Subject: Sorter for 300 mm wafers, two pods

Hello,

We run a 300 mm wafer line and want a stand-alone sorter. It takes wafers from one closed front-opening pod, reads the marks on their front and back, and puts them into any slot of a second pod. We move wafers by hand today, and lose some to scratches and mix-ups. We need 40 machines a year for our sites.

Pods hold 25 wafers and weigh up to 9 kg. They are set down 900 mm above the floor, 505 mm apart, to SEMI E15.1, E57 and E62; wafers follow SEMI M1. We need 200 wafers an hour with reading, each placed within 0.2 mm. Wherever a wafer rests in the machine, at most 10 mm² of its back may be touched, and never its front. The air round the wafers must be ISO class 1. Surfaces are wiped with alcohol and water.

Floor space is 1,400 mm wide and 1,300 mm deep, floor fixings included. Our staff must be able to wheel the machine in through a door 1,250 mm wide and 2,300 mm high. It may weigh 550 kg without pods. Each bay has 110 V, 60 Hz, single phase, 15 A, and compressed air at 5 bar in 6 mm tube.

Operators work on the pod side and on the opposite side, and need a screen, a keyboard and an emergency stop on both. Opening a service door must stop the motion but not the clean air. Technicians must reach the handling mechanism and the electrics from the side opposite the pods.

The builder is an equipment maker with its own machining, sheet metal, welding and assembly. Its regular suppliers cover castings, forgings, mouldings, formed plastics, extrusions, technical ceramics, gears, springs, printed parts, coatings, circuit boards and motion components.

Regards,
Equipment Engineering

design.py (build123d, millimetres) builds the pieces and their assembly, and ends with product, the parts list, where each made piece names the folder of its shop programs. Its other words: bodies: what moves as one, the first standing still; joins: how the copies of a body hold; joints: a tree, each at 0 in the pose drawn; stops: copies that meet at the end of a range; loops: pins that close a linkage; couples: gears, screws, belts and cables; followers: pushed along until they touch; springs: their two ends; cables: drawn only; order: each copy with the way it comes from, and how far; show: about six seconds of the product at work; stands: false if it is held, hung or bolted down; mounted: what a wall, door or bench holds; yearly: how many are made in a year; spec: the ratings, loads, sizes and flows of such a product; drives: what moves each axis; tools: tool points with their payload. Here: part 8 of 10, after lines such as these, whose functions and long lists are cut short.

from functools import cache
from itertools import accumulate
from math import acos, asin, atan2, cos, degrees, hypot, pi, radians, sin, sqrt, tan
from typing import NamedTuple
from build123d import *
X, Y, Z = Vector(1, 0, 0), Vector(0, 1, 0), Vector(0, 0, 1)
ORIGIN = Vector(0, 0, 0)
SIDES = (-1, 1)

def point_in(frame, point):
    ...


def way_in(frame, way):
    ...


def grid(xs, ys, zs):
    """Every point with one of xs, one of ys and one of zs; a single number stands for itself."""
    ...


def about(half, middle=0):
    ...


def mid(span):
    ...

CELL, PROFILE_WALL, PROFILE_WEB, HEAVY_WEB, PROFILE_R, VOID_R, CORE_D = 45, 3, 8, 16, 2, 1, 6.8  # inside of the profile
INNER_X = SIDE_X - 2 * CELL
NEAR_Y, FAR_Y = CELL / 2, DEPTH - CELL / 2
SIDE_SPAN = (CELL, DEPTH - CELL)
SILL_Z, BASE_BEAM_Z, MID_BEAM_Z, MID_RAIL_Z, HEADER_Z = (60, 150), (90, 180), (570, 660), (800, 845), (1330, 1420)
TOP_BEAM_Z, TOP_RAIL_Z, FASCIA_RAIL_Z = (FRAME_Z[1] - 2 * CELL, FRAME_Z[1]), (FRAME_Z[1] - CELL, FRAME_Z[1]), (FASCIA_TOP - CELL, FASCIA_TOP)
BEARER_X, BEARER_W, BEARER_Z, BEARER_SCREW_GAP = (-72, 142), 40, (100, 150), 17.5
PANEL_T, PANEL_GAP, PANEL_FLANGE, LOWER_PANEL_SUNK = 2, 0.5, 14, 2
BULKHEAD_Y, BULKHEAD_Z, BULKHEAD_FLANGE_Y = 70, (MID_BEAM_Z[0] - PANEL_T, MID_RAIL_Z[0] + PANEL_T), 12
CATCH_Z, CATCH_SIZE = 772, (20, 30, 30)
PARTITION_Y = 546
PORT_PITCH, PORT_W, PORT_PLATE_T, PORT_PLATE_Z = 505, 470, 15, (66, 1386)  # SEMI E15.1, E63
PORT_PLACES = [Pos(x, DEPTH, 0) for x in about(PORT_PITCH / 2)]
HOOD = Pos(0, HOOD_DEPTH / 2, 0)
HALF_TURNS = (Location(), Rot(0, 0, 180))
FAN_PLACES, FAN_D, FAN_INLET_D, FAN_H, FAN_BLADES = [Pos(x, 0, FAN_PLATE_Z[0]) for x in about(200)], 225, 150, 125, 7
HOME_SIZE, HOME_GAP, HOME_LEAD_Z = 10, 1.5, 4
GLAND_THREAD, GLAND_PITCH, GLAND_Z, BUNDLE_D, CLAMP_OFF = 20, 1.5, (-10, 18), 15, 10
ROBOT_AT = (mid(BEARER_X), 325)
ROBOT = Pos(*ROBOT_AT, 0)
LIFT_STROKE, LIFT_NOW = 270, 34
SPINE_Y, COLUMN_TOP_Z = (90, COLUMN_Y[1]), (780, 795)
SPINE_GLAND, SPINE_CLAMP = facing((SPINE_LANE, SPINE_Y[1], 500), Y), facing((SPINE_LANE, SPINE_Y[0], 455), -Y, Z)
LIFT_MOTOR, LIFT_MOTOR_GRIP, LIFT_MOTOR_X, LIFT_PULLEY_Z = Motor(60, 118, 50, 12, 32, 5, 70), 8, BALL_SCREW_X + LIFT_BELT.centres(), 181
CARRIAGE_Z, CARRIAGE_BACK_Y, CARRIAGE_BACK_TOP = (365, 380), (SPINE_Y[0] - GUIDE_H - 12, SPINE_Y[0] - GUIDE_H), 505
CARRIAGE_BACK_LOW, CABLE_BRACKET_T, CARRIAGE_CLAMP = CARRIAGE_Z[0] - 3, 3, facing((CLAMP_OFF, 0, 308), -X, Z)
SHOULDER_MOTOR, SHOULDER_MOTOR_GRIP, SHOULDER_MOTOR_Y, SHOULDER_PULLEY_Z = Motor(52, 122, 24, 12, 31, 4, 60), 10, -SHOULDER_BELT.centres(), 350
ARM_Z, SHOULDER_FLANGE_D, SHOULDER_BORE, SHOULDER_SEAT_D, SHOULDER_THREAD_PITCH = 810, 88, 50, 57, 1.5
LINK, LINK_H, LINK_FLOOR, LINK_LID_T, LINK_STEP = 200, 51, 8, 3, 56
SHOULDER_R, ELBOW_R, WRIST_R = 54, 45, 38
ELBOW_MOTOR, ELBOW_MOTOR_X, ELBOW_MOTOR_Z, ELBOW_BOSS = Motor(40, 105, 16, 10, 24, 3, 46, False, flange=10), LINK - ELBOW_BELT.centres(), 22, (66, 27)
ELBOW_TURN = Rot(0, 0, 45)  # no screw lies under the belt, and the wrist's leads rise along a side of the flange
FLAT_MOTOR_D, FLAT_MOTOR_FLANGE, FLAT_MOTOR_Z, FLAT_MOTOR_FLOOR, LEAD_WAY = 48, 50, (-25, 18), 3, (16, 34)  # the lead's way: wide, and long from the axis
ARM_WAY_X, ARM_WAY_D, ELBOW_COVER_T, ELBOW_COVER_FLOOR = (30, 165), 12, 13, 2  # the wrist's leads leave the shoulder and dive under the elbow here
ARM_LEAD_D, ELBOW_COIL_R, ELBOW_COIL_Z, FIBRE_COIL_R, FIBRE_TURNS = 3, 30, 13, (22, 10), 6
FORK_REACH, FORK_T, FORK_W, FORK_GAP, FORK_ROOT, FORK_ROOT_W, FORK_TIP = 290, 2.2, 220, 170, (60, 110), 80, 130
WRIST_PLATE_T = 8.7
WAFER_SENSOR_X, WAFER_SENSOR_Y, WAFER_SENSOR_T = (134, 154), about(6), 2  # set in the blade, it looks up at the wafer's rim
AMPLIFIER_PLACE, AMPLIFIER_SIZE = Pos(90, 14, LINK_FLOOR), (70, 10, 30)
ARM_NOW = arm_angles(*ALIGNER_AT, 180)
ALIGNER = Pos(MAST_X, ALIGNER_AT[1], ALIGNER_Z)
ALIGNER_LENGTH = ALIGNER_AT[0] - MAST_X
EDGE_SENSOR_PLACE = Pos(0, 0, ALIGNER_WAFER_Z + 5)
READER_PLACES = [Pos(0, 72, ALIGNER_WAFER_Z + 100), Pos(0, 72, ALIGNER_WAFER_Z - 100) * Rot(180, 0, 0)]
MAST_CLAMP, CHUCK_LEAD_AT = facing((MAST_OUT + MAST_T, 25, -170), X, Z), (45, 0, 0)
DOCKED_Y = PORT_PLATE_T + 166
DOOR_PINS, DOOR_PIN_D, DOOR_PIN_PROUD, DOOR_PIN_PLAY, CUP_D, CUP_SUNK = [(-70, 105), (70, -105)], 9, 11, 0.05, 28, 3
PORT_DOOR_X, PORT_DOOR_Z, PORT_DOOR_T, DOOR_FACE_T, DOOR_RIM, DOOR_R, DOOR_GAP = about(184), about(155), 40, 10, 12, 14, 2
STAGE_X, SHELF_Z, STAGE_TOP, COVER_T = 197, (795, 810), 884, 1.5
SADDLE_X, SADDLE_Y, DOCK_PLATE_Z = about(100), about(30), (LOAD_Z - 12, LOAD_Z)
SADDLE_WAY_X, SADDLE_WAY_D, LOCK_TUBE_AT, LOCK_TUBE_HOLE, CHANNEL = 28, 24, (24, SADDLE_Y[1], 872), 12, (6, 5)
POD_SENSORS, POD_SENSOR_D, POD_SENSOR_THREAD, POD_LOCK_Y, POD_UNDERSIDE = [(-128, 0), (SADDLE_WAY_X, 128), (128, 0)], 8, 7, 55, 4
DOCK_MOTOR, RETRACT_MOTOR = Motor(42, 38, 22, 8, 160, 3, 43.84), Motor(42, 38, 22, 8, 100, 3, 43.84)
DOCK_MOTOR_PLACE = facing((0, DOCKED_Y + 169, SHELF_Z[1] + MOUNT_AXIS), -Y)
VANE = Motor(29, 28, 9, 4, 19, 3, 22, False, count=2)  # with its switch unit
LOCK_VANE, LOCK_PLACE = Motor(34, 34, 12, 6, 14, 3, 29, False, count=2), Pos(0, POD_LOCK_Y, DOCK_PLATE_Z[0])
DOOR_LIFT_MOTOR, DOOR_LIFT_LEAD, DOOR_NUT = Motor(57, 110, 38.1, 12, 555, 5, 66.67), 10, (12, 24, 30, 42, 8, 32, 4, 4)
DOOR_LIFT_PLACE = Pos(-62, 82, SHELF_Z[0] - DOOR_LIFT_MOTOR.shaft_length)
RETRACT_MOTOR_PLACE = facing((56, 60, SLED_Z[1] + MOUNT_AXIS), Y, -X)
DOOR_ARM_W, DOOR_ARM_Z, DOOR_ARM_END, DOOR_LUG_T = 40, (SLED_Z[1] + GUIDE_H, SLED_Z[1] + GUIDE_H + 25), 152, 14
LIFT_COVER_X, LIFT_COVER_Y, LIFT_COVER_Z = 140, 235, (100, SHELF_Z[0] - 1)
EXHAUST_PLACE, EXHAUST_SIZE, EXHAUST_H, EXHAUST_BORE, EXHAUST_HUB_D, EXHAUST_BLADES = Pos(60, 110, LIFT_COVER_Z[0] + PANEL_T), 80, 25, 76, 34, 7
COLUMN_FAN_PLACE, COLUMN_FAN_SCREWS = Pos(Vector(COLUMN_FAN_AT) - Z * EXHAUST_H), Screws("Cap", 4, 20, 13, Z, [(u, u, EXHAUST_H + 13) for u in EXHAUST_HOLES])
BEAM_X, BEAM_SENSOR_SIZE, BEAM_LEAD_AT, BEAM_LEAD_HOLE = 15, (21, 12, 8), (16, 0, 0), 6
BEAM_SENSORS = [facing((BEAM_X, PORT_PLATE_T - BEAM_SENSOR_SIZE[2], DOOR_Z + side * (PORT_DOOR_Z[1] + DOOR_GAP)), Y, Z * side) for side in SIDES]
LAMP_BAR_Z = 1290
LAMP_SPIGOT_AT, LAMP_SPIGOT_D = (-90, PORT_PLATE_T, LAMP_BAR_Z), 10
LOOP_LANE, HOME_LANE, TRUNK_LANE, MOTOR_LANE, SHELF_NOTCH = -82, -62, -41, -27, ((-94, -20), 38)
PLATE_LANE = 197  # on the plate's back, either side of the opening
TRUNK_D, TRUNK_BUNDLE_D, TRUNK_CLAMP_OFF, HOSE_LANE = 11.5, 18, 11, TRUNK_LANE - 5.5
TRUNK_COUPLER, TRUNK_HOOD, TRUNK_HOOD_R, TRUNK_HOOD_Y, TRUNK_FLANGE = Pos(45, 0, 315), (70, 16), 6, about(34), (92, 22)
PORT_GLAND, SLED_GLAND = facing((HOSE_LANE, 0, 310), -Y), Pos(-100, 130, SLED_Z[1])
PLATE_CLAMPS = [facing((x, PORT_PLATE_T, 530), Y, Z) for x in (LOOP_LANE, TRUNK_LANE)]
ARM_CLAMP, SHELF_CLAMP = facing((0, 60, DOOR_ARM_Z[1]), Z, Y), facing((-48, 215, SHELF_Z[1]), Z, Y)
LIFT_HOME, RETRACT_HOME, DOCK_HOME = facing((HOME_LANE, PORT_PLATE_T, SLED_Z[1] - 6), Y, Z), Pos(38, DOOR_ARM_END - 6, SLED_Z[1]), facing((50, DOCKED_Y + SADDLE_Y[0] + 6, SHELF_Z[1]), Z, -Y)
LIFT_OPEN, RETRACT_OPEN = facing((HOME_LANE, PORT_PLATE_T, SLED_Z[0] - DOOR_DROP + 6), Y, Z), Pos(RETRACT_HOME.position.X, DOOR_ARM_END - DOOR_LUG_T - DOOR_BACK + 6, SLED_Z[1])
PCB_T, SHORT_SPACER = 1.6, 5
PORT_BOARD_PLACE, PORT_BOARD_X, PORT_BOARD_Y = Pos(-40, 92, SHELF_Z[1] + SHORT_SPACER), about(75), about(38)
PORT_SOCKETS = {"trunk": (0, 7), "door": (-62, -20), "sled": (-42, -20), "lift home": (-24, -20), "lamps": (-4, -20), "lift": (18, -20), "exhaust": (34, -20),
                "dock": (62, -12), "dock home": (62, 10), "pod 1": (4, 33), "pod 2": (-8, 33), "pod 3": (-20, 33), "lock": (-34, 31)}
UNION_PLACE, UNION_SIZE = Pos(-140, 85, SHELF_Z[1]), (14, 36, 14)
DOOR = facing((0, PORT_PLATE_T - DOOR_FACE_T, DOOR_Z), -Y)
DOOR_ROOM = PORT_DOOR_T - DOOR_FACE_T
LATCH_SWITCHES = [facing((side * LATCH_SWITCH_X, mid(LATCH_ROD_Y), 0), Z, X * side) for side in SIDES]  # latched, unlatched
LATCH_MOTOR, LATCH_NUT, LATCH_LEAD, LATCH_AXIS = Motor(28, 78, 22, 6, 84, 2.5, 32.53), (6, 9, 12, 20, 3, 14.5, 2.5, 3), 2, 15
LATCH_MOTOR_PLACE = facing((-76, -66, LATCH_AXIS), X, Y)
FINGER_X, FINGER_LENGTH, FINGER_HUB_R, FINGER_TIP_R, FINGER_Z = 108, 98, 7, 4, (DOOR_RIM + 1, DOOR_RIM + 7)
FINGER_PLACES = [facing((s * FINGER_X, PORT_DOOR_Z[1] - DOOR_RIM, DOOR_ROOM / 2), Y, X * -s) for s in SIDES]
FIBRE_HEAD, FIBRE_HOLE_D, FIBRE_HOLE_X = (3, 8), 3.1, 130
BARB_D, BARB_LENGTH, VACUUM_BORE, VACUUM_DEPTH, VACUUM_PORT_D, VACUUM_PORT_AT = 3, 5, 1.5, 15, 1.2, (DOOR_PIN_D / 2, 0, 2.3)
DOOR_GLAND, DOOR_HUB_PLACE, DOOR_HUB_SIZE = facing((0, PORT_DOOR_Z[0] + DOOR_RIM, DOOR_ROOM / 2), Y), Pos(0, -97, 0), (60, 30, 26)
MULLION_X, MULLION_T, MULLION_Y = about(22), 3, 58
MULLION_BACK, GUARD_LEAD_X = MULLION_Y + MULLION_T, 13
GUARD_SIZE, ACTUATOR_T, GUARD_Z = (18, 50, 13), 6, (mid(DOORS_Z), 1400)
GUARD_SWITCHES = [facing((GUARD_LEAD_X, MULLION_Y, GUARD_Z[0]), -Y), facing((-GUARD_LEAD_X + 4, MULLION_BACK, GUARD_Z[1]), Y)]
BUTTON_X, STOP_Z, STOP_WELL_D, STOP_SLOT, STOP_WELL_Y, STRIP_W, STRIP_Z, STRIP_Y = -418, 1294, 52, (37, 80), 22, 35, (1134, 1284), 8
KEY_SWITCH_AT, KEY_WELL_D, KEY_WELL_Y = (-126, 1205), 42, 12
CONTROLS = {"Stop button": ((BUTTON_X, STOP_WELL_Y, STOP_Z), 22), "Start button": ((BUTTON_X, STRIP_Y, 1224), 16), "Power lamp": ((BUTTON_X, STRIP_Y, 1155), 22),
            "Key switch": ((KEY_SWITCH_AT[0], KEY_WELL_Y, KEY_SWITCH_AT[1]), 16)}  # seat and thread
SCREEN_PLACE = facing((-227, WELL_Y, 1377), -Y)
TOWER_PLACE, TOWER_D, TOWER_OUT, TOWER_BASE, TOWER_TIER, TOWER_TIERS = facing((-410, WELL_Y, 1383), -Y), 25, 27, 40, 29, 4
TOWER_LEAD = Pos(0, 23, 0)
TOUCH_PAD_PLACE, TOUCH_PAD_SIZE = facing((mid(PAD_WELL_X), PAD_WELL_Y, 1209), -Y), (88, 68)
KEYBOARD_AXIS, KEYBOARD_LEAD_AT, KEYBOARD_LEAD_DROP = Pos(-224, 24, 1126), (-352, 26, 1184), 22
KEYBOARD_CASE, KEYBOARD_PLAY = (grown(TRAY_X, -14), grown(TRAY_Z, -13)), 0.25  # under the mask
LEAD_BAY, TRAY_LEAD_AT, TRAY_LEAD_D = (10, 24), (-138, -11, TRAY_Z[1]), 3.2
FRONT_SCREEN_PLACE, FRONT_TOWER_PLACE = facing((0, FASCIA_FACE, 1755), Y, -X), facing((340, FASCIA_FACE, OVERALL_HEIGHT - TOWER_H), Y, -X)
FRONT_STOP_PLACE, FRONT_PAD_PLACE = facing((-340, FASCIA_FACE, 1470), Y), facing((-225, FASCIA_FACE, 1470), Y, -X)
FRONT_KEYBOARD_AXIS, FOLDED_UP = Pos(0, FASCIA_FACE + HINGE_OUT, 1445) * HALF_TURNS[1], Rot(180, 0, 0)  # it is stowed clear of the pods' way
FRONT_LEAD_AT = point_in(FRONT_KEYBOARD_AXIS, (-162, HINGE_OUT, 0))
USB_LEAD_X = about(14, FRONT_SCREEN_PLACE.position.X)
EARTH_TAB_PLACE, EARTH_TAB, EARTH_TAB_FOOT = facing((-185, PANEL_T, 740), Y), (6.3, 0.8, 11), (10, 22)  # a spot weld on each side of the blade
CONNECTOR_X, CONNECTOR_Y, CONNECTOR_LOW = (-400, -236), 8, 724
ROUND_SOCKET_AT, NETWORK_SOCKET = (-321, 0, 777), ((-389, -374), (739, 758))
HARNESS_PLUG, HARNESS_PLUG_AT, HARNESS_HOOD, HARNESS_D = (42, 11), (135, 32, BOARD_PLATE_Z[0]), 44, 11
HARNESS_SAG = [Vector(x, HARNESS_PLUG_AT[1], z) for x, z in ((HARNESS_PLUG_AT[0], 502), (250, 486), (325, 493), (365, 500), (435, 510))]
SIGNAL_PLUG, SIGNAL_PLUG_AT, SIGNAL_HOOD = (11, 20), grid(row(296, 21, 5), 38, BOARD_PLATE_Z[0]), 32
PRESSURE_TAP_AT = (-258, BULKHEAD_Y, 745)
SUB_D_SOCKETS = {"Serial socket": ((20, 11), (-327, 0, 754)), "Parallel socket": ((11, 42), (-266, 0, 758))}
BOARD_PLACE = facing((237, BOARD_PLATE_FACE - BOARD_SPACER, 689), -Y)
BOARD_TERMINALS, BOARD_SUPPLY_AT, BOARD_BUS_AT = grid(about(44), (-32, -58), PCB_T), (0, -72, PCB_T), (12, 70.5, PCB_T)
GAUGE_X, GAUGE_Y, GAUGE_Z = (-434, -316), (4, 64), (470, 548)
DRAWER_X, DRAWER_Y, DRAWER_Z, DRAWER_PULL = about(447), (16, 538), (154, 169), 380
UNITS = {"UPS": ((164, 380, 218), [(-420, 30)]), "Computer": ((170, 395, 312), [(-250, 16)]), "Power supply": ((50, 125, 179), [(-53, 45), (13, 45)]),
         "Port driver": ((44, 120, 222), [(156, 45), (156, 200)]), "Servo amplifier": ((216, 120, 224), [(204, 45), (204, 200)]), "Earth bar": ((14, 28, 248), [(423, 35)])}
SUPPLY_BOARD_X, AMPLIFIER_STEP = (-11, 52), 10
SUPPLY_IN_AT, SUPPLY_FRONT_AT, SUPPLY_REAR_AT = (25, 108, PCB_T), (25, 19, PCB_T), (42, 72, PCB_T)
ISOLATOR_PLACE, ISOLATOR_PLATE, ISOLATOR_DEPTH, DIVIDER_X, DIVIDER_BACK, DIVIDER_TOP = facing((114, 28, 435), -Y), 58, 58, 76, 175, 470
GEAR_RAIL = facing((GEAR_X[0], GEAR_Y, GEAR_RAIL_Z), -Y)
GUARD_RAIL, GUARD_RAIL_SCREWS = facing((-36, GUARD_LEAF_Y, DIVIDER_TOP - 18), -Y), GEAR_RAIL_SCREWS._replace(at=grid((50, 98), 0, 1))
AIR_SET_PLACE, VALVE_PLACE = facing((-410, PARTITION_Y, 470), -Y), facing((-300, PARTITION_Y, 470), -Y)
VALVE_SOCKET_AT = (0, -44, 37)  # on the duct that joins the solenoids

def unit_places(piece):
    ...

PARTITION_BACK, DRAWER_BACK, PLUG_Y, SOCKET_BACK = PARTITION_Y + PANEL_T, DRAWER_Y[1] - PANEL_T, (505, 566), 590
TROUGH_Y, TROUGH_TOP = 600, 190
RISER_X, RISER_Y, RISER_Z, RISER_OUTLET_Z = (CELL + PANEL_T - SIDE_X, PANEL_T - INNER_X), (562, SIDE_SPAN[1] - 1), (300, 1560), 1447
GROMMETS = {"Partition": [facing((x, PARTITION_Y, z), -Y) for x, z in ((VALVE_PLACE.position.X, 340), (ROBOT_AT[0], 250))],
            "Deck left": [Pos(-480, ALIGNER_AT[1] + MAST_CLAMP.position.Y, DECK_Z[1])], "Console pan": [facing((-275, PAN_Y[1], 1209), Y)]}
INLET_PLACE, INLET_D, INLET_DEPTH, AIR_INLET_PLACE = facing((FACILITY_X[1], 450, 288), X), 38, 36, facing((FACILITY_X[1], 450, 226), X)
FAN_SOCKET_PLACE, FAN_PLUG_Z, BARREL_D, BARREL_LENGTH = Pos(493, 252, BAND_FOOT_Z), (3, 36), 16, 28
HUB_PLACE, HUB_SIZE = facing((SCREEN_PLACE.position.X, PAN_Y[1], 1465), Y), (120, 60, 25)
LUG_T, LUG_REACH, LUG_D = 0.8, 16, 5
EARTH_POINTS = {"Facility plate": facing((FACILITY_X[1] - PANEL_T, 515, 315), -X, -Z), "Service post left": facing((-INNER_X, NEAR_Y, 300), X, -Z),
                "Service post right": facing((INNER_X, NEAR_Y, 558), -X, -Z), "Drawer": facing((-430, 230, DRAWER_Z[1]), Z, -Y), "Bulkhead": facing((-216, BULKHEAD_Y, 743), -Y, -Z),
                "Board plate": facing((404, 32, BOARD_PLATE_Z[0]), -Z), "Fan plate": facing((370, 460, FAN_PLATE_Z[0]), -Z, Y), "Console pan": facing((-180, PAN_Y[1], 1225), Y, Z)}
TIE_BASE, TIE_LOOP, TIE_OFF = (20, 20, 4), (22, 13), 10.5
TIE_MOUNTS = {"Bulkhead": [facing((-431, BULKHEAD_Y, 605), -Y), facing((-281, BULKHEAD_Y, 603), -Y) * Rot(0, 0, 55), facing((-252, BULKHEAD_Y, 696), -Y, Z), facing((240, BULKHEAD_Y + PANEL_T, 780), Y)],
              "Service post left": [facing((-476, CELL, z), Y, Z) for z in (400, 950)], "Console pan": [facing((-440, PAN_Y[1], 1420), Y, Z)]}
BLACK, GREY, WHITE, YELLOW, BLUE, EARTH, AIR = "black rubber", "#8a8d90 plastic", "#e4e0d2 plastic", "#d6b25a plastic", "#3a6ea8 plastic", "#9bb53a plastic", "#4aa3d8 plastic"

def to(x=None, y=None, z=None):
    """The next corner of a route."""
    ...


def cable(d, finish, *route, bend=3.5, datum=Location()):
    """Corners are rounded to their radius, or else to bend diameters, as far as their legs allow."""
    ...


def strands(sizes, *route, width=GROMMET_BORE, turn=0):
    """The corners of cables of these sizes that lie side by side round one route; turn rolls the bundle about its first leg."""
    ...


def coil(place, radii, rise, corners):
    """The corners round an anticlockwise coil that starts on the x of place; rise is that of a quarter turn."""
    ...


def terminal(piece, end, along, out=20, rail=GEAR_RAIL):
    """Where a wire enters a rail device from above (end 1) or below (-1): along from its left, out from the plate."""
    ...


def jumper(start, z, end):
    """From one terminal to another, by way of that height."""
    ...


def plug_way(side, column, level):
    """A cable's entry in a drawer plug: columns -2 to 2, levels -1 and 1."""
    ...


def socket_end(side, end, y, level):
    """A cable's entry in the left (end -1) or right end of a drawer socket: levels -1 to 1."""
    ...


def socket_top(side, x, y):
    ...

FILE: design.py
def lug(piece, lead=12):
    """The last two corners of a wire that ends in that piece's earth lug."""
    return [point_in(EARTH_POINTS[piece], (LUG_REACH + out, 0, LUG_D / 2)) for out in (lead, 0)]


def tied(piece, k, across=0, half=12):
    """Two corners that lead a cable through a tie mount."""
    return [point_in(TIE_MOUNTS[piece][k], (along, across, TIE_OFF)) for along in about(half)]


def unit_faces(piece, k=0):
    """The y of a unit's back, and the z of its top."""
    (_, depth, height), corners = UNITS[piece]
    return corners[k][1] + depth, DRAWER_Z[1] + height


def on_supply_board(k, at):
    return point_in(unit_places("Power supply")[k], at) + Z * (UNITS["Power supply"][0][2] + SHORT_SPACER)


def tray_lead(flap):
    """The last corners of a keyboard's lead, through the edge of its tray."""
    x, y, z = TRAY_LEAD_AT
    return [point_in(flap, p) for p in ((x - 12, y - 3, z + 15), (x, y, z + 9), (x, y, z - LEAD_BAY[1]), (KEYBOARD_CASE[0][0], y, z - LEAD_BAY[1]))]


def home_lead(place):
    return point_in(place, (HOME_SIZE / 2, 0, HOME_LEAD_Z))


# The valve block's lead, and a hose of five 2 mm tubes for each port, as far as the partition's back
VALVE_LINES = list(strands((5, 6, 6), 22, point_in(VALVE_PLACE, (0, -25, 11)), to(z=430), to(y=PARTITION_Y - 28, z=385), to(z=GROMMETS["Partition"][0].position.Z), to(y=PARTITION_BACK + 4), turn=90))


def bay_cables():
    """The plugs under the shelf come out before the drawer is pulled; the slack of the three host cables lies coiled on the UPS, and that of the panel's earth lead on the computer."""
    under = [Vector(p) - Z * SIGNAL_HOOD for p in SIGNAL_PLUG_AT]
    over = [Vector(p) + Z * 9 for p in (HARNESS_PLUG_AT, *SIGNAL_PLUG_AT)]
    upper_left, lower_left, upper_right, lower_right, supply, bus = (point_in(BOARD_PLACE, p) for p in (*BOARD_TERMINALS, BOARD_SUPPLY_AT, BOARD_BUS_AT))
    driver_top, amplifier_top, (computer_back, computer_top) = unit_faces("Port driver")[1], unit_faces("Servo amplifier")[1] - AMPLIFIER_STEP, unit_faces("Computer")
    network, (serial, parallel) = (mid(NETWORK_SOCKET[0]), 38, mid(NETWORK_SOCKET[1])), (Vector(at) + Y * 24 for _, at in SUB_D_SOCKETS.values())
    tie_y, on_ups, on_computer = BULKHEAD_Y - TIE_OFF, unit_faces("UPS")[1] + 6.5, computer_top + 1.5
    slack = [(x, y, on_ups + up) for x, y, up in ((-325, 58, 30), (-385, 75, 3), (-385, 150, 0), (-275, 150, 0), (-275, 50, 0), (-372, 45, 6), (-372, 170, 19), (-290, 250, 0), (-275, 455, 30))]
    host = strands((7, 5, 4), 40, (-246, tie_y - 3, 722), *tied("Bulkhead", 2, -4.5)[::-1], *tied("Bulkhead", 1, -4.5)[::-1], (-295, 50, 480), "drawer", *slack, to(x=-225), width=12, turn=90)
    links = ((7, (parallel, to(y=52)), -195), (5, (network, to(y=58), to(x=-275)), -160), (4, (serial, to(y=44), to(x=-280, z=742)), -125))
    return [
        cable(4, WHITE, (-420, 44, GAUGE_Z[0]), to(z=450), to(x=-448), to(z=560), (-452, tie_y, 603), *tied("Bulkhead", 0, -2, 4), (-330, tie_y, 588), *tied("Bulkhead", 1, 4), *tied("Bulkhead", 2, 4), (-248, tie_y, 739.5), to(y=CONNECTOR_Y)),
        cable(4, WHITE, (-420, 50, GAUGE_Z[0]), to(z=446), to(x=-453), to(z=560), (-455, tie_y, 608), *tied("Bulkhead", 0, 3, 4), (-330, tie_y, 593), *tied("Bulkhead", 1, 8.5), *tied("Bulkhead", 2, 8.5), to(PRESSURE_TAP_AT[0], 56, PRESSURE_TAP_AT[2]), to(y=BULKHEAD_Y + PANEL_T)),
        *[cable(d, BLACK, *start, *strand, 0, to(x=x), to(y=computer_back)) for (d, start, x), strand in zip(links, host)],
        cable(HARNESS_D, BLACK, Vector(HARNESS_PLUG_AT) - Z * HARNESS_HOOD, *HARNESS_SAG, "drawer", (432, 300, 500), terminal("Terminal strip", 1, 112) + Z * 44, terminal("Terminal strip", 1, 112), bend=3),
        cable(5, BLACK, under[0], to(z=522), to(y=90), "drawer", (178, 90, 440), to(z=driver_top), bend=10),
        cable(5, BLUE, under[1], to(z=520), (290, 70, 470), "drawer", (215, 230, 465), (178, 260, 430), to(z=driver_top), bend=10),
        cable(5, BLACK, under[2], to(z=524), (395, 120, 500), "drawer", (402, 260, 440), to(z=amplifier_top), bend=10),
        cable(5, YELLOW, under[3], to(z=524), (365, 75, 490), "drawer", (385, 100, 430), to(z=amplifier_top), bend=10),
        cable(4, YELLOW, upper_left, to(y=40), (160, 36, 650), (160, 32, 606), to(x=over[0].X), over[0], bend=6),
        cable(4, WHITE, lower_left, to(y=40), (172, 28, 618), (over[0].X + 12, 30, 600), over[0] + Vector(12, -2), bend=6),
        cable(4, YELLOW, supply, to(y=34), (250, 30, 596), (275, 38, 603), to(x=over[1].X), over[1], bend=6),
        cable(4, WHITE, lower_right, to(y=38), to(x=over[2].X, z=612), over[2], bend=6),
        cable(4, YELLOW, upper_right, to(y=38), (305, 38, 655), (318, 38, 622), to(x=over[4].X, z=608), over[4], bend=6),
        cable(5, GREY, bus, to(y=36), (275, 44, 785), (300, 62, 775), to(z=640), (over[3].X, 46, 606), over[3] + Y * 6),
        cable(4, YELLOW, "drawer", on_supply_board(0, SUPPLY_FRONT_AT), to(z=378), (20, 46, 372), (70, 40, 368), (70, 30, 255), (110, 28, 240), (135, 53, 220), to(x=156), bend=6),
        cable(4, YELLOW, "drawer", on_supply_board(1, SUPPLY_FRONT_AT), to(z=380), (70, 50, 376), (70, 46, 300), (68, 26, 282), to(x=100), (135, 53, 282), to(x=156), bend=6),
        cable(3, EARTH, *lug("Service post left")[::-1], (-440, 30, 210), (-430, 40, DRAWER_Z[1] + 4), "drawer", *lug("Drawer"), bend=10),
        cable(3, EARTH, *lug("Bulkhead")[::-1], (-225, 45, 600), to(z=on_computer), to(y=220), to(x=EARTH_TAB_PLACE.position.X), to(y=36), "bay panel",
              *[point_in(EARTH_TAB_PLACE, Z * out) for out in (34, EARTH_TAB[2])], bend=6),
        cable(3, EARTH, *lug("Board plate", 7)[::-1], (436, NEAR_Y, 528), *lug("Service post right"))]


def drawer_cables():
    isolator, breaker = point_in(ISOLATOR_PLACE, (0, 13, -PANEL_T - ISOLATOR_DEPTH)), terminal("Circuit breaker", 1, 18)
    fuses, strip = "Fuse block", "Terminal strip"
    stop_relay, guard_relay = terminal("Safety relay", -1, 11, 12), terminal("Safety relay", 1, 16, 39, GUARD_RAIL)
    drive_in, drive_out, drive_fuse = terminal("Contactor", 1, 36, 20, GUARD_RAIL), terminal("Contactor", 1, 12, 30, GUARD_RAIL), terminal(fuses, 1, 30, 12)
    (supply_back, _), (driver_back, driver_top), (amplifier_back, amplifier_top) = unit_faces("Power supply"), unit_faces("Port driver", 1), unit_faces("Servo amplifier", 1)
    ups_back, computer_back, logic = unit_faces("UPS")[0], unit_faces("Computer")[0], on_supply_board(0, SUPPLY_REAR_AT)
    routes = [
        # mains: plug, isolator, breaker, main contactor, drive contactor; each of the last three feeds its fuses, and these the terminals
        (9, BLACK, plug_way(1, -1, 1), to(y=350), to(z=isolator.Z), to(y=190), to(x=isolator.X + 11), to(y=isolator.Y)),
        (9, BLACK, isolator - X * 11, to(y=125), to(z=505), to(y=182), to(x=breaker.X), to(y=breaker.Y), breaker),
        (4, BLACK, *jumper(terminal("Circuit breaker", -1, 10, 36), 325, terminal(fuses, -1, 31, 36))),
        (7, BLACK, *jumper(terminal("Circuit breaker", -1, 18, 22), 345, terminal("Contactor", -1, 32, 22))),
        (7, BLACK, *jumper(terminal("Contactor", 1, 22, 30), 497, terminal(fuses, 1, 16, 30))),
        (7, BLACK, terminal("Contactor", 1, 8, 20), to(z=520), to(y=drive_in.Y), to(x=drive_in.X), drive_in),
        (7, BLACK, drive_out, to(z=520), to(x=drive_fuse.X), to(y=drive_fuse.Y), drive_fuse),
        (8, BLACK, *jumper(terminal(fuses, -1, 18, 24), 350, terminal(strip, -1, 38, 24))),
        (4, EARTH, terminal(strip, -1, 119.5), to(z=345), (430, 370, 345), to(y=unit_faces("Earth bar")[0])),
        # mains to both amplifiers and both supplies, and back through the plug to the UPS and the fans
        (7, GREY, terminal(strip, 1, 31.5), to(z=474), to(y=290), to(z=amplifier_top)),
        (7, GREY, terminal(strip, 1, 51.5), to(z=474), to(y=110), to(z=amplifier_top - AMPLIFIER_STEP)),
        (6, GREY, terminal(strip, 1, 72.5), to(z=486), to(y=200), to(x=-16), to(z=290), to(y=supply_back)),
        (6, GREY, terminal(strip, 1, 81.5), to(z=486), to(y=191), to(x=50), to(z=290), to(y=supply_back)),
        (7, GREY, plug_way(1, 2, 1), to(y=415), terminal(strip, -1, 64.5, 15)),
        (7, GREY, plug_way(1, 2, -1), to(y=402), to(z=290), to(x=390, z=350), terminal(strip, -1, 82.5, 28)),
        (7, GREY, plug_way(-1, -1, -1), to(y=ups_back)),
        (7, GREY, (-290, ups_back, 330), to(y=445), to(x=-215), to(y=computer_back)),
        # the UPS's remote-off loop: to the isolator's auxiliary contact, and through the left plug to the stop buttons
        (3, YELLOW, (-270, ups_back, 360), to(y=435), to(z=492), to(y=177), to(x=isolator.X), to(z=isolator.Z - 20), to(y=isolator.Y)),
        (3, YELLOW, plug_way(-1, -2, -1), to(y=ups_back)),
        # 24 V and the safety circuits
        *[(4, BLUE, on_supply_board(k, SUPPLY_IN_AT), to(z=385), to(y=supply_back + 14), to(z=325), to(y=supply_back)) for k in range(2)],
        (5, BLUE, terminal(strip, 1, 90.5), to(z=486), to(y=183), to(x=logic.X), to(y=logic.Y), logic),
        (5, BLUE, on_supply_board(1, SUPPLY_REAR_AT), to(z=395), to(64, 160), to(y=183), to(x=178), to(z=340), to(y=UNITS["Port driver"][1][1][1])),
        (6, BLUE, (178, unit_faces("Port driver")[0], 300), to(y=UNITS["Port driver"][1][1][1])),
        (3, BLUE, *jumper(terminal("Safety relay", 1, 15, 21), 483, terminal(strip, 1, 8.5, 21))),
        *[(3, BLUE, *jumper(terminal("Safety relay", 1, 8, 45, rail), rail.position.Z + 63, terminal("Contactor", 1, 30, 45, rail))) for rail in (GEAR_RAIL, GUARD_RAIL)],
        (6, YELLOW, plug_way(1, -2, 1), to(y=418), to(z=280), to(x=stop_relay.X, z=335), stop_relay),
        (6, YELLOW, 18, plug_way(1, 1, -1), to(y=330), to(x=320, z=300), to(z=520), to(y=guard_relay.Y), to(x=guard_relay.X), guard_relay),
        # drives to the right plug; computer to the left one
        (8, BLACK, plug_way(1, 0, 1), to(y=340), to(z=420), to(y=184), to(x=178), to(y=128), to(z=driver_top)),
        (8, BLACK, plug_way(1, -2, -1), to(y=360), to(x=178), to(y=driver_back)),
        (10, BLACK, plug_way(1, 1, 1), to(y=345), to(z=417), to(y=140), to(z=amplifier_top - AMPLIFIER_STEP)),
        (10, BLACK, plug_way(1, 0, -1), to(y=amplifier_back)),
        (5, BLUE, plug_way(1, -1, -1), to(y=amplifier_back)),
        *[(d, finish, plug_way(-1, column, level), to(y=y), to(x=x), to(y=computer_back))
          for d, finish, column, level, y, x in ((7, BLACK, 2, 1, 465, -130), (7, BLACK, 1, 1, 450, -170), (5, BLUE, 2, -1, 465, -200), (6, GREY, 1, -1, 450, -230))]]
    return [cable(d, finish, "drawer", *route) for d, finish, *route in routes]


def fixed_cables():
    beam, trough, inlet, elbow = BASE_BEAM_Z[1], BEARER_Z[1] + PANEL_T, point_in(INLET_PLACE, Z * -INLET_DEPTH), point_in(AIR_INLET_PLACE, (BARREL_D / 2, 0, 7 - BARREL_LENGTH))
    fan_socket, fan_plug = (point_in(HOOD * FAN_SOCKET_PLACE, Z * z) for z in (-BARREL_LENGTH, FAN_PLUG_Z[1]))
    fan_a, fan_b = (point_in(HOOD * place, Z * -FAN_H) for place in FAN_PLACES)
    screen_at, stop_at, tower_at = FRONT_SCREEN_PLACE.position, point_in(FRONT_STOP_PLACE, Z * (1 - BARREL_LENGTH)), (FRONT_TOWER_PLACE * TOWER_LEAD).position
    air_set, valves, solenoids = AIR_SET_PLACE.position, VALVE_PLACE.position, point_in(VALVE_PLACE, VALVE_SOCKET_AT)
    guard, pendant = point_in(GUARD_SWITCHES[1], Z * 8) - Z * (GUARD_SIZE[1] / 2), Vector(SUB_D_SOCKETS["Serial socket"][1]) + Vector(-5, 24)
    return [
        # mains in, and the links between the two sockets
        cable(9, BLACK, inlet, to(x=466), to(y=580, z=237), socket_end(1, 1, 580, 1), bend=3),
        cable(4, EARTH, inlet - Z * 12, to(x=480), to(y=490, z=255), *lug("Facility plate", 35)),
        *[cable(d, finish, socket_end(1, -1, y, -1), to(x=240), to(x=180, z=trough + d / 2), to(x=-180), socket_end(-1, 1, y, -1) + X * 35, socket_end(-1, 1, y, -1)) for d, finish, y in ((7, GREY, 575), (5, BLUE, 584))],
        # right riser: fans, the hood's earth and the port side's lamp tower
        cable(7, GREY, socket_top(1, 25, 572), to(z=275), to(x=490), to(z=RISER_Z[1] + 12), fan_socket - Z * 20, fan_socket),
        cable(7, GREY, fan_plug + X * 2, to(z=1775), to(fan_b.X + 18, fan_b.Y), to(z=fan_b.Z)),
        cable(7, GREY, fan_b - X * 18, to(z=1780), to(x=fan_a.X), fan_a),
        cable(3, EARTH, fan_plug - X * 5, to(z=1745), (440, 548, 1775), (300, 520, 1790), (370, 520, 1880), *lug("Fan plate", 35), bend=10),
        cable(5, GREY, socket_top(1, 40, 585), to(z=265), to(x=478), to(z=RISER_OUTLET_Z), to(x=410), to(tower_at.X, FAR_Y), to(z=tower_at.Z), tower_at),
        # left riser: the port side's screen and stop button
        cable(7, BLACK, socket_top(-1, -40, 582), to(z=270), to(x=-484), to(z=RISER_OUTLET_Z - 8), to(x=-420), (-360, FAR_Y, HEADER_Z[1] + 3.5), to(x=screen_at.X), to(z=screen_at.Z), screen_at),
        cable(4, YELLOW, socket_top(-1, -25, 570), to(z=280), to(x=-472), to(y=584, z=RISER_OUTLET_Z - 60), to(y=594, z=RISER_OUTLET_Z + 12), to(x=stop_at.X, z=stop_at.Z), stop_at),
        # guard switches and the bay panel's catches
        cable(3, YELLOW, socket_end(1, 1, 563, -1), to(x=463), to(y=480, z=beam + 1.5), to(y=52), to(z=780), to(y=BULKHEAD_Y + PANEL_T + TIE_OFF), to(x=GUARD_LEAD_X), to(y=75, z=805), to(y=MULLION_Y + 12, z=850), to(z=GUARD_Z[0] - 1.5), to(y=MULLION_Y)),
        cable(3, YELLOW, (GUARD_LEAD_X, MULLION_Y, GUARD_Z[0] + 1.5), to(y=guard.Y), to(z=guard.Z - 80), to(x=guard.X, z=guard.Z - 30), guard),
        *[cable(4, GREY, socket_end(side, side, 579, level), to(x=side * x), to(y=480, z=beam + 2), to(y=66), to(z=546), to(x=side * (INNER_X - 5), z=556), to(z=640), to(y=36, z=690), to(z=720), to(y=28, z=742), to(z=CATCH_Z - CATCH_SIZE[2] / 2))
          for side, level, x in ((-1, 0, 497), (1, -1, 467.5))],
        # the enabling switch of a teach pendant, which plugs into the 9-way socket
        cable(3, YELLOW, socket_end(-1, -1, 571, 1), to(x=-503), to(y=480, z=beam + 1.5), to(y=66), to(z=552), to(x=-450, z=561), to(z=700), to(pendant.X - 30, 60, pendant.Z - 20), to(pendant.X, 45, pendant.Z), pendant),
        # pressure transmitter, valve block and pressure switch
        cable(5, BLACK, socket_end(-1, -1, 563, 0), to(x=-490), to(y=480, z=beam + 2.5), to(y=90), to(z=426), to(x=-400), to(y=mid(GAUGE_Y)), to(z=GAUGE_Z[0])),
        cable(5, GREY, solenoids, solenoids - Z * 15, *VALVE_LINES[0][2:], to(y=575), to(z=socket_top(-1, 0, 0).Z)),
        cable(4, GREY, air_set + Vector(20, -12, -12), to(x=valves.X - 45)),
        # compressed air
        cable(6, AIR, elbow, to(y=472), to(y=PARTITION_BACK + 5, z=beam + 8), to(x=420), to(x=300, z=trough + 3), to(x=-300), to(x=-420, z=beam + 6), to(x=-530), to(y=air_set.Y - 26, z=air_set.Z), to(x=air_set.X - 20), bend=10),
        cable(6, AIR, air_set + Vector(20, -12), to(x=valves.X - 45))]


def console_cables():
    hub, (w, h, _), way_through = HUB_PLACE.position, HUB_SIZE, GROMMETS["Console pan"][0].position
    left, bottom, tower_at = hub.X - w / 2, hub.Z - h / 2, (TOWER_PLACE * TOWER_LEAD).position
    (stop_z, start_z, lamp_z, _), pad = [about(d / 2, at[2]) for at, d in CONTROLS.values()], TOUCH_PAD_PLACE.position

    def from_hub(across, up, y):
        return (way_through.X + 3 * across, 71 - 3 * up, bottom), to(z=way_through.Z + 3 * up), to(y=y)

    trunks = [cable(d, BLACK, socket_end(-1, -1, y, -1), to(x=-476 + across), to(y=480, z=BASE_BEAM_Z[1] + d / 2), to(y=CELL + TIE_OFF), to(z=990), (-476 + across, 110, 1100), "console door",
                    (-470 + across, 100, 1270), *tied("Console pan", 0, across, 45)[:1], to(z=hub.Z + 10 - across), to(x=left), bend=bend) for d, y, across, bend in ((7, 565, 4.5, 3.5), (6, 579, -4.5, 4))]
    routes = [
        (7, BLACK, (hub.X, 74, bottom), to(z=SCREEN_PLACE.position.Z), SCREEN_PLACE.position),
        (4, GREY, (left, 65, bottom + 8), to(x=tower_at.X), to(z=tower_at.Z), tower_at),
        (4, YELLOW, *from_hub(-1, 1, 41), to(x=BUTTON_X), to(z=stop_z[0])),
        (4, GREY, (BUTTON_X, 34, stop_z[0]), to(z=start_z[1])),
        (4, GREY, (BUTTON_X, 34, start_z[0]), to(z=lamp_z[1])),
        (3, GREY, *from_hub(1, -1, 37), to(x=KEY_SWITCH_AT[0] - CONTROLS["Key switch"][1] / 2, z=KEY_SWITCH_AT[1])),
        (3, WHITE, *from_hub(1, 1, 42), to(x=pad.X, z=pad.Z + 1), to(y=pad.Y)),
        (3, WHITE, *from_hub(-1, -1, 37), to(x=-300), to(*KEYBOARD_LEAD_AT[:2]), to(z=1155), (-376, 14, 1136), "keyboard", *tray_lead(KEYBOARD_AXIS)),
        (3, EARTH, *lug("Console pan")[::-1], to(z=bottom))]
    return trunks + [cable(d, finish, "console door", *route) for d, finish, *route in routes]


def fascia_cables():
    """The port side's touch pad and keyboard plug into its screen."""
    screen_at, pad, flap = FRONT_SCREEN_PLACE.position, FRONT_PAD_PLACE.position, FRONT_KEYBOARD_AXIS * FOLDED_UP
    to_pad, to_keys = ([screen_at + X * (7 * side), to(y=FAR_Y), to(x=x, z=TOP_RAIL_Z[1] + 20), to(z=TOP_RAIL_Z[0] - 20)] for side, x in zip(SIDES, USB_LEAD_X))
    return [cable(3, WHITE, *to_pad, to(x=pad.X, z=pad.Z), pad),
            cable(3, WHITE, *to_keys, to(x=FRONT_LEAD_AT.X, z=FRONT_LEAD_AT.Z), FRONT_LEAD_AT + Y * 20, "front keyboard", *tray_lead(flap))]

def robot_cables():
    """In the robot's datum. Four cables hang in a loop under the carriage, and three of them twist along the shoulder's bore.
    The wrist's two leads take the elbow's turn in five loose coils in the forearm, and the fibre takes the wrist's in a flat spiral under the actuator."""
    socket, grommet = (point_in(ROBOT.inverse(), p) for p in (socket_end(1, -1, 580, 0.8), GROMMETS["Partition"][1].position))
    gland, lane_y, clamp_z = SPINE_GLAND.position, SPINE_Y[0] - CLAMP_OFF, CARRIAGE_CLAMP.position.Z + LIFT_NOW
    lift, shoulder, *wrist, elbow = strands((6, 5, ARM_LEAD_D, ARM_LEAD_D, 5), 22, socket, to(x=150), to(x=90, z=grommet.Z), to(x=grommet.X), to(y=180), to(z=310), (gland.X, 160, 430), to(z=gland.Z), 19, to(y=lane_y - 7),
                                            to(y=lane_y, z=gland.Z - 38), 60, to(z=234 + LIFT_NOW / 2), "lift", to(0, 0), to(z=clamp_z + 10))
    upper = Pos(0, 0, ARM_Z + LIFT_NOW) * Rot(0, 0, ARM_NOW[0])
    fore, gap, motor_end = upper * Pos(LINK, 0, LINK_STEP) * Rot(0, 0, ARM_NOW[1]), (SHOULDER_BORE + ELBOW_MOTOR.across) / 4, ELBOW_MOTOR_Z - ELBOW_MOTOR.long
    hand, (amplifier_back, amplifier_front) = fore * Pos(LINK, 0, LINK_STEP) * Rot(0, 0, ARM_NOW[2]), (point_in(fore * AMPLIFIER_PLACE, (x, 0, 14)) for x in about(AMPLIFIER_SIZE[0] / 2))
    actuator, under_wrist, apart = LINK - FLAT_MOTOR_D / 2, fore * Pos(LINK, 0, FLAT_MOTOR_FLOOR + 1.5), ARM_LEAD_D + 0.3
    on_hand = [point_in(hand, (x, 0, WRIST_PLATE_T + z)) for x, z in ((0, 6.5), (FORK_ROOT[1] + 5, 6.5), (WAFER_SENSOR_X[0] + 3, WAFER_SENSOR_T))]
    fan, fan_socket = point_in(COLUMN_FAN_PLACE, (0, EXHAUST_SIZE / 2, 3)), point_in(ROBOT.inverse(), socket_end(1, -1, 586, 0))
    routes = [
        (6, BLACK, *lift[:-3], to(z=300), to(y=SPINE_Y[0] - 3, z=225), to(x=LIFT_MOTOR_X), to(z=310), to(y=LIFT_MOTOR.across / 2)),
        (5, BLACK, *shoulder[:-1], 15, to(z=clamp_z + 21), to(y=SHOULDER_MOTOR_Y), to(x=75), to(z=CARRIAGE_Z[1] + LIFT_NOW + 100), to(x=SHOULDER_MOTOR.across / 2)),
        (5, BLACK, *elbow, "shoulder", point_in(upper, (0, 0, motor_end))),
        (4, GREY, "elbow", amplifier_back, *[point_in(fore, p) for p in ((40, 14, 22), (40, -5, 26), (actuator, -5, 26))]),
        (1, BLACK, "elbow", 5, amplifier_front, *[point_in(under_wrist, (-x, 4, z)) for x, z in ((LEAD_WAY[1] + 8, 9), (LEAD_WAY[1] - 2, 0), (FIBRE_COIL_R[0], 0))], FIBRE_COIL_R[0], *coil(under_wrist * HALF_TURNS[1], FIBRE_COIL_R, 0, 4 * FIBRE_TURNS),
         *[point_in(under_wrist, p) for p in ((-FIBRE_COIL_R[1], -FIBRE_COIL_R[1]), ORIGIN)], "wrist", 6, *on_hand),
        (3, BLACK, fan, to(y=mid((TROUGH_Y, SIDE_SPAN[1])) - ROBOT_AT[1]), to(z=fan_socket.Z), to(x=fan_socket.X - 40), to(fan_socket.X - 20, fan_socket.Y), fan_socket)]
    for side, strand, turn in zip(SIDES, wrist, HALF_TURNS):
        y, r, start = side * apart / 2, ELBOW_COIL_R, fore * Pos(0, 0, ELBOW_COIL_Z) * turn
        rising = [point_in(upper * ELBOW_TURN, (x, y, z)) for x, z in ((gap, motor_end - 20), (gap, 24), (48, 24))]
        in_upper = [point_in(upper, (x, y, z)) for x, z in ((110, 24), (ARM_WAY_X[1], 24), (ARM_WAY_X[1], -7), (LINK, -7), (LINK, LINK_STEP + ELBOW_COIL_Z))]
        turns, in_fore = coil(start, (r, r), apart / 2, 20 + side), [point_in(fore, p) for p in ((40, -r, 42 + y), (actuator - 35, y, 20), (actuator, y, 20))]
        routes.append((ARM_LEAD_D, BLACK, *strand, to(z=600), "shoulder", 12, *rising, *in_upper, "elbow", point_in(start, (r, -0.7 * r)), r, *turns, *in_fore))
    return [cable(*route, datum=ROBOT) for route in routes]


def aligner_cables():
    """In the aligner's datum: down the mast and through the deck to the left coupler; the motor's goes on to the right one."""
    left, right, grommet = (point_in(ALIGNER.inverse(), p) for p in (socket_top(-1, -5, 562), socket_top(1, -45, 560), GROMMETS["Deck left"][0].position))
    motor, sensor, upper, lower = strands((4, 4, 5, 5), 18, point_in(MAST_CLAMP, (25, 0, CLAMP_OFF)), to(z=grommet.Z + 70), grommet + Z * 30, to(z=grommet.Z - 35), to(y=250), to(z=left.Z + 49), to(y=left.Y),
                                          to(x=left.X), left)
    beside, (upper_z, lower_z) = ELBOW_R + 3.5, (place.position.Z for place in READER_PLACES)
    routes = [
        (4, BLACK, (ALIGNER_LENGTH - FLAT_MOTOR_D / 2, 0, 20), to(x=CHUCK_LEAD_AT[0]), to(z=-50), *motor[:-2], to(x=right.X - 60), to(right.X, right.Y), right),
        (4, GREY, point_in(EDGE_SENSOR_PLACE, (6, 14, 0)), to(y=beside), to(z=-20), to(sensor[0].at.X, sensor[0].at.Y, -90), *sensor),
        (5, BLUE, (16, 60, upper_z - 30), to(z=130), to(y=beside, z=90), to(z=-50), *upper),
        (5, BLUE, (32, 60, lower_z - 40), to(z=-80), *lower)]
    return [cable(*route, datum=ALIGNER) for route in routes]


def port_socket(name):
    return point_in(PORT_BOARD_PLACE, (*PORT_SOCKETS[name], PCB_T))


def arch(start, height, end):
    """Up from start to a height over a port's shelf, and across until it is above end."""
    return start, to(z=SHELF_Z[1] + height), to(end.X, end.Y)


def port_cables(k, undocked):
    """In a port's datum. A trunk feeds the board on the shelf and a hose the union beside it; from there one loop hangs to the sled, a second lies on the door's arm, and a third under the saddle."""
    tag, place, shelf, lane_y = "AB"[k], PORT_PLACES[k], SHELF_Z[1], PORT_PLATE_T + CLAMP_OFF
    down, back, dock, stage_y = f"door {tag} down", f"door {tag} back", f"dock {tag}", DOCKED_Y + undocked
    socket, coupler = point_in(place.inverse(), socket_top(1, *((-15, 566), (-32.5, 580))[k])), TRUNK_COUPLER.position
    trunk = Vector(TRUNK_LANE + (TRUNK_BUNDLE_D - TRUNK_D) / 2, PORT_PLATE_T + TRUNK_CLAMP_OFF)
    valves = [c._replace(at=point_in(place.inverse(), c.at)) for c in VALVE_LINES[k + 1]]
    to_door, from_valves, to_lock = (point_in(UNION_PLACE, p) for p in (*grid(0, about(9), UNION_SIZE[2]), (0, UNION_SIZE[1] / 2, CLAMP_OFF)))
    sled_gland, arm_z, door_hub = SLED_GLAND.position, DOOR_ARM_Z[1] + CLAMP_OFF, point_in(DOOR * DOOR_HUB_PLACE, (0, -DOOR_HUB_SIZE[1] / 2, DOOR_ROOM / 2))
    lift_motor, retract_motor, dock_motor = DOOR_LIFT_PLACE.position, RETRACT_MOTOR_PLACE.position, DOCK_MOTOR_PLACE.position
    hose, lamps = strands((6, 4), 20, (HOSE_LANE, trunk.Y, shelf), to(z=PORT_GLAND.position.Z), to(y=-GLAND_Z[1] - 2), width=10.2, turn=90)
    sled, door, tubes = strands((5, 5, 5), 18, (LOOP_LANE, lane_y, shelf), to(z=PLATE_CLAMPS[0].position.Z), 55, down, to(z=468), to(sled_gland.X, sled_gland.Y), 18, to(z=arm_z), 50, to(y=LIFT_COVER_Y - 13), back, to(x=0),
                                16, to(y=door_hub.Y), door_hub, width=11)
    *sensors, lock, switches = strands((4, 4, 4, 4, 3), 38, point_in(SHELF_CLAMP, (-25, 0, CLAMP_OFF)), to(y=275 + undocked / 2), dock, to(x=SADDLE_WAY_X), 14, to(y=stage_y), to(z=850), width=11)
    beside, motor_side = retract_motor.X + 42, retract_motor.X + RETRACT_MOTOR.across / 2
    exhaust, (emitter, receiver) = point_in(EXHAUST_PLACE, (0, -EXHAUST_SIZE / 2, 3)), (point_in(at, BEAM_LEAD_AT) for at in BEAM_SENSORS)
    lock_port, lift_home = Vector(0, stage_y + POD_LOCK_Y) + way_in(Rot(0, 0, -30), X) * (LOCK_VANE.across / 2), home_lead(LIFT_HOME)
    routes = [
        (TRUNK_D, BLACK, *arch(port_socket("trunk"), 64, trunk), to(z=coupler.Z), to(x=coupler.X - TRUNK_HOOD[0] / 2)),
        (TRUNK_D, BLACK, coupler + Y * TRUNK_HOOD_Y[0], to(y=socket.Y), *[to(x=socket.X)] * (1 - k), socket),
        (6, AIR, *valves, to(y=-48 - 25 * k), *[to(x=TRUNK_LANE - 140)] * k, hose[-1].at - Y * 28, *hose[:0:-1], *arch(hose[0], 64, from_valves), from_valves),
        (4, GREY, *arch(port_socket("lamps"), 44, lamps[0].at), *lamps, 14, to(y=-36), to(x=-110), to(-PLATE_LANE, -3), to(z=LAMP_BAR_Z), to(x=LAMP_SPIGOT_AT[0] - LAMP_SPIGOT_D / 2)),
        (5, BLACK, *arch(port_socket("lift"), 52, Vector(MOTOR_LANE, PORT_PLATE_T + 3)), to(z=lift_motor.Z - 30), to(x=lift_motor.X, z=lift_motor.Z - 80), to(y=lift_motor.Y - DOOR_LIFT_MOTOR.across / 2)),
        (5, BLACK, port_socket("dock"), to(z=shelf + 48), to(x=115, z=shelf + 5), to(y=dock_motor.Y + 25), to(x=55, z=dock_motor.Z), to(x=DOCK_MOTOR.across / 2)),
        (3, BLACK, *arch(port_socket("exhaust"), 38, Vector(MOTOR_LANE, lane_y)), to(z=lift_motor.Z + 50), to(x=exhaust.X, z=exhaust.Z + 70), to(z=exhaust.Z), exhaust),
        (3, GREY, emitter, to(y=-8), to(BEAM_X + 40, -3), to(x=PLATE_LANE), to(z=LAMP_BAR_Z), to(x=LAMP_SPIGOT_AT[0] + LAMP_SPIGOT_D / 2)),
        (3, GREY, receiver, to(y=-8), to(BEAM_X - 40, -3), to(x=LAMP_SPIGOT_AT[0]), to(z=LAMP_BAR_Z - LAMP_SPIGOT_D / 2)),
        (4, GREY, *arch(port_socket("lift home"), 40, lift_home), lift_home),
        (3, GREY, *arch(port_socket("lift home") + X * 4, 35, lift_home + X * 7.5), to(z=lift_home.Z - 30), to(x=HOME_LANE, z=lift_home.Z - 80), home_lead(LIFT_OPEN)),
        (4, GREY, home_lead(DOCK_HOME), *arch(to(y=130), 40, port_socket("dock home")), port_socket("dock home")),
        (5, BLACK, *arch(port_socket("sled"), 44, sled[0].at), *sled[:4], 15, to(z=retract_motor.Z), to(-40, 175), to(x=beside), to(y=retract_motor.Y - 12), to(x=motor_side)),
        *[(4, GREY, down, home_lead(switch), to(x=beside - inset), to(y=retract_motor.Y - 12 + inset, z=retract_motor.Z - 12), to(x=motor_side)) for switch, inset in ((RETRACT_HOME, 0), (RETRACT_OPEN, 5))],
        (5, GREY, *arch(port_socket("door"), 54, door[0].at), *door),
        (5, AIR, *arch(to_door, 38, tubes[0].at), *tubes),
        (4, AIR, 20, to_lock, to(y=137), to(x=lock[0].at.X, z=lock[0].at.Z + 2), *lock, to(z=LOCK_TUBE_AT[2]), to(LOCK_TUBE_AT[0], stage_y + SADDLE_Y[1] - 10), to(y=stage_y + SADDLE_Y[1] + 12), to(lock_port.X, lock_port.Y)),
        (3, GREY, port_socket("lock") + Z * 2, to(y=134), to(-57, 146), *switches, to(z=LOCK_TUBE_AT[2] - 4), to(LOCK_TUBE_AT[0], stage_y + SADDLE_Y[1] - 10), to(y=stage_y + SADDLE_Y[1] + 8), to(lock_port.X, lock_port.Y, DOCK_PLATE_Z[0] - LOCK_VANE.long + 10))]
    for number, (strand, (x, y)) in enumerate(zip(sensors, POD_SENSORS), 1):
        sensor, start = Vector(x, stage_y + y, DOCK_PLATE_Z[0] + CHANNEL[1] / 2), port_socket(f"pod {number}") + Z * 2
        routes.append((4, GREY, start, start + Y * 20, *strand, 12, to(z=sensor.Z), sensor - Vector(x - SADDLE_WAY_X, y).normalized() * 2.5))
    return [cable(*route, datum=place) for route in routes] + door_cables(tag, place)


def door_cables(tag, place):
    """In a port door's datum: from its hub to the latch motor, the latch switches, both cups, both mapper actuators (twin tubes and switch leads) and the fingers' fibre heads."""
    hub, (w, d, _), level = DOOR_HUB_PLACE.position, DOOR_HUB_SIZE, DOOR_ROOM / 2
    top, motor, (far_pin, near_pin) = hub.Y + d / 2, LATCH_MOTOR_PLACE.position, DOOR_PINS
    routes = [
        (4, BLACK, (-w / 2, hub.Y - 5, level), to(x=motor.X - LATCH_MOTOR.long + 10), to(y=motor.Y - LATCH_MOTOR.across / 2)),
        (4, AIR, (w / 2, near_pin[1], 22), to(x=near_pin[0]), to(z=BARB_LENGTH)),
        (4, AIR, (12, top, 22), to(y=far_pin[1]), to(x=far_pin[0]), to(z=BARB_LENGTH))]
    for number, (side, finger) in enumerate(zip(SIDES, FINGER_PLACES), 1):
        back, head = FINGER_Z[1] + 0.5, -side * FIBRE_HEAD[1] / 2
        on_finger = [(15, 0, back), (FINGER_LENGTH - 25, 0, back), (FINGER_LENGTH - 10, 2 * head, back), (FINGER_LENGTH, 2 * head, mid(FINGER_Z)), (FINGER_LENGTH, head, mid(FINGER_Z))]
        switch = point_in(LATCH_SWITCHES[number - 1], Z * HOME_LEAD_Z)
        routes += [(3, GREY, (side * w / 2, hub.Y + 8 * side, switch.Z), to(x=switch.X), to(y=switch.Y - HOME_SIZE / 2)),
                   (3, GREY, (21 + 3 * side, top, 20), to(y=finger.position.Y - VANE.long + 4), to(x=side * (FINGER_X - 30)), to(x=side * (FINGER_X - VANE.across / 2), z=level)),
                   (4, AIR, (18 + 6 * side, top, level), to(y=finger.position.Y - VANE.long / 2), to(x=side * (FINGER_X - VANE.across / 2))),
                   (1, BLACK, 10, (18 + 6 * side, top, 9), to(y=60), to(x=side * FIBRE_HOLE_X, z=level), to(y=PORT_DOOR_Z[1] + 30), f"mapper {tag}{number}", *[point_in(finger, p) for p in on_finger])]
    return [cable(d, finish, f"door {tag} back", *route, bend=10 if finish == AIR else 3.5, datum=place * DOOR) for d, finish, *route in routes]


# ======== Materials and bought units ========

PROFILE, MACHINED, LIGHT_SHEET = ("aluminium 6063-T6", "anodised aluminium"), ("aluminium 6061-T6", "anodised aluminium"), ("aluminium 5052-H32", "anodised aluminium")
PANEL, INNER_PANEL, HOOD_SHEET = ("steel DC01", "#c6c8c9 paint"), ("steel DC01", "#d6d8d8 paint"), ("steel DC01", "#b9bbbb paint")
PLATED_STEEL, STAINLESS, TURNED, ACETAL = ("mild steel S235", "zinc steel"), ("stainless steel 304", "stainless steel"), ("stainless steel 303", "stainless steel"), ("acetal (POM)", "black plastic")
FOAM = ("foam", "black foam")
GUIDE = "linear ball guide size 15, rail and block"
STEPPER_11 = "lead screw stepper motor NEMA 11, 0.12 N m, 24 V 1 A, with 3:1 planetary gear and thrust bearing, screw 6 x 2 with nut"
STEPPER_17 = "lead screw stepper motor NEMA 17, 24 V 1.5 A, screw 8 x 4 with nut"
STEPPER_23 = "ball screw stepper motor NEMA 23 with spring brake, 24 V 2.8 A, screw 12 x 10 with nut"
FLAT_SERVO = "hollow-shaft servo actuator size 8, 15 W 100 V, with absolute encoder, 100:1 strain wave reducer and cross roller bearing"
VANE_ACTUATOR = "pneumatic vane rotary actuator size 10, 90 degrees, 5 bar, with two end switches 24 V"
LOCK_ACTUATOR = "pneumatic double-vane rotary actuator size 15 with square shaft, 90 degrees, 5 bar, with two end switches 24 V"
SLIDE = "ball-bearing drawer slide 500 with mounting flange, travel 380 to its stop, 90 kg a pair"
EXHAUST_FAN = "axial fan with motor 80 x 25, 24 V 2 W"
COMPUTER = "industrial computer with mirrored disks and their status display, 110 V 200 W"
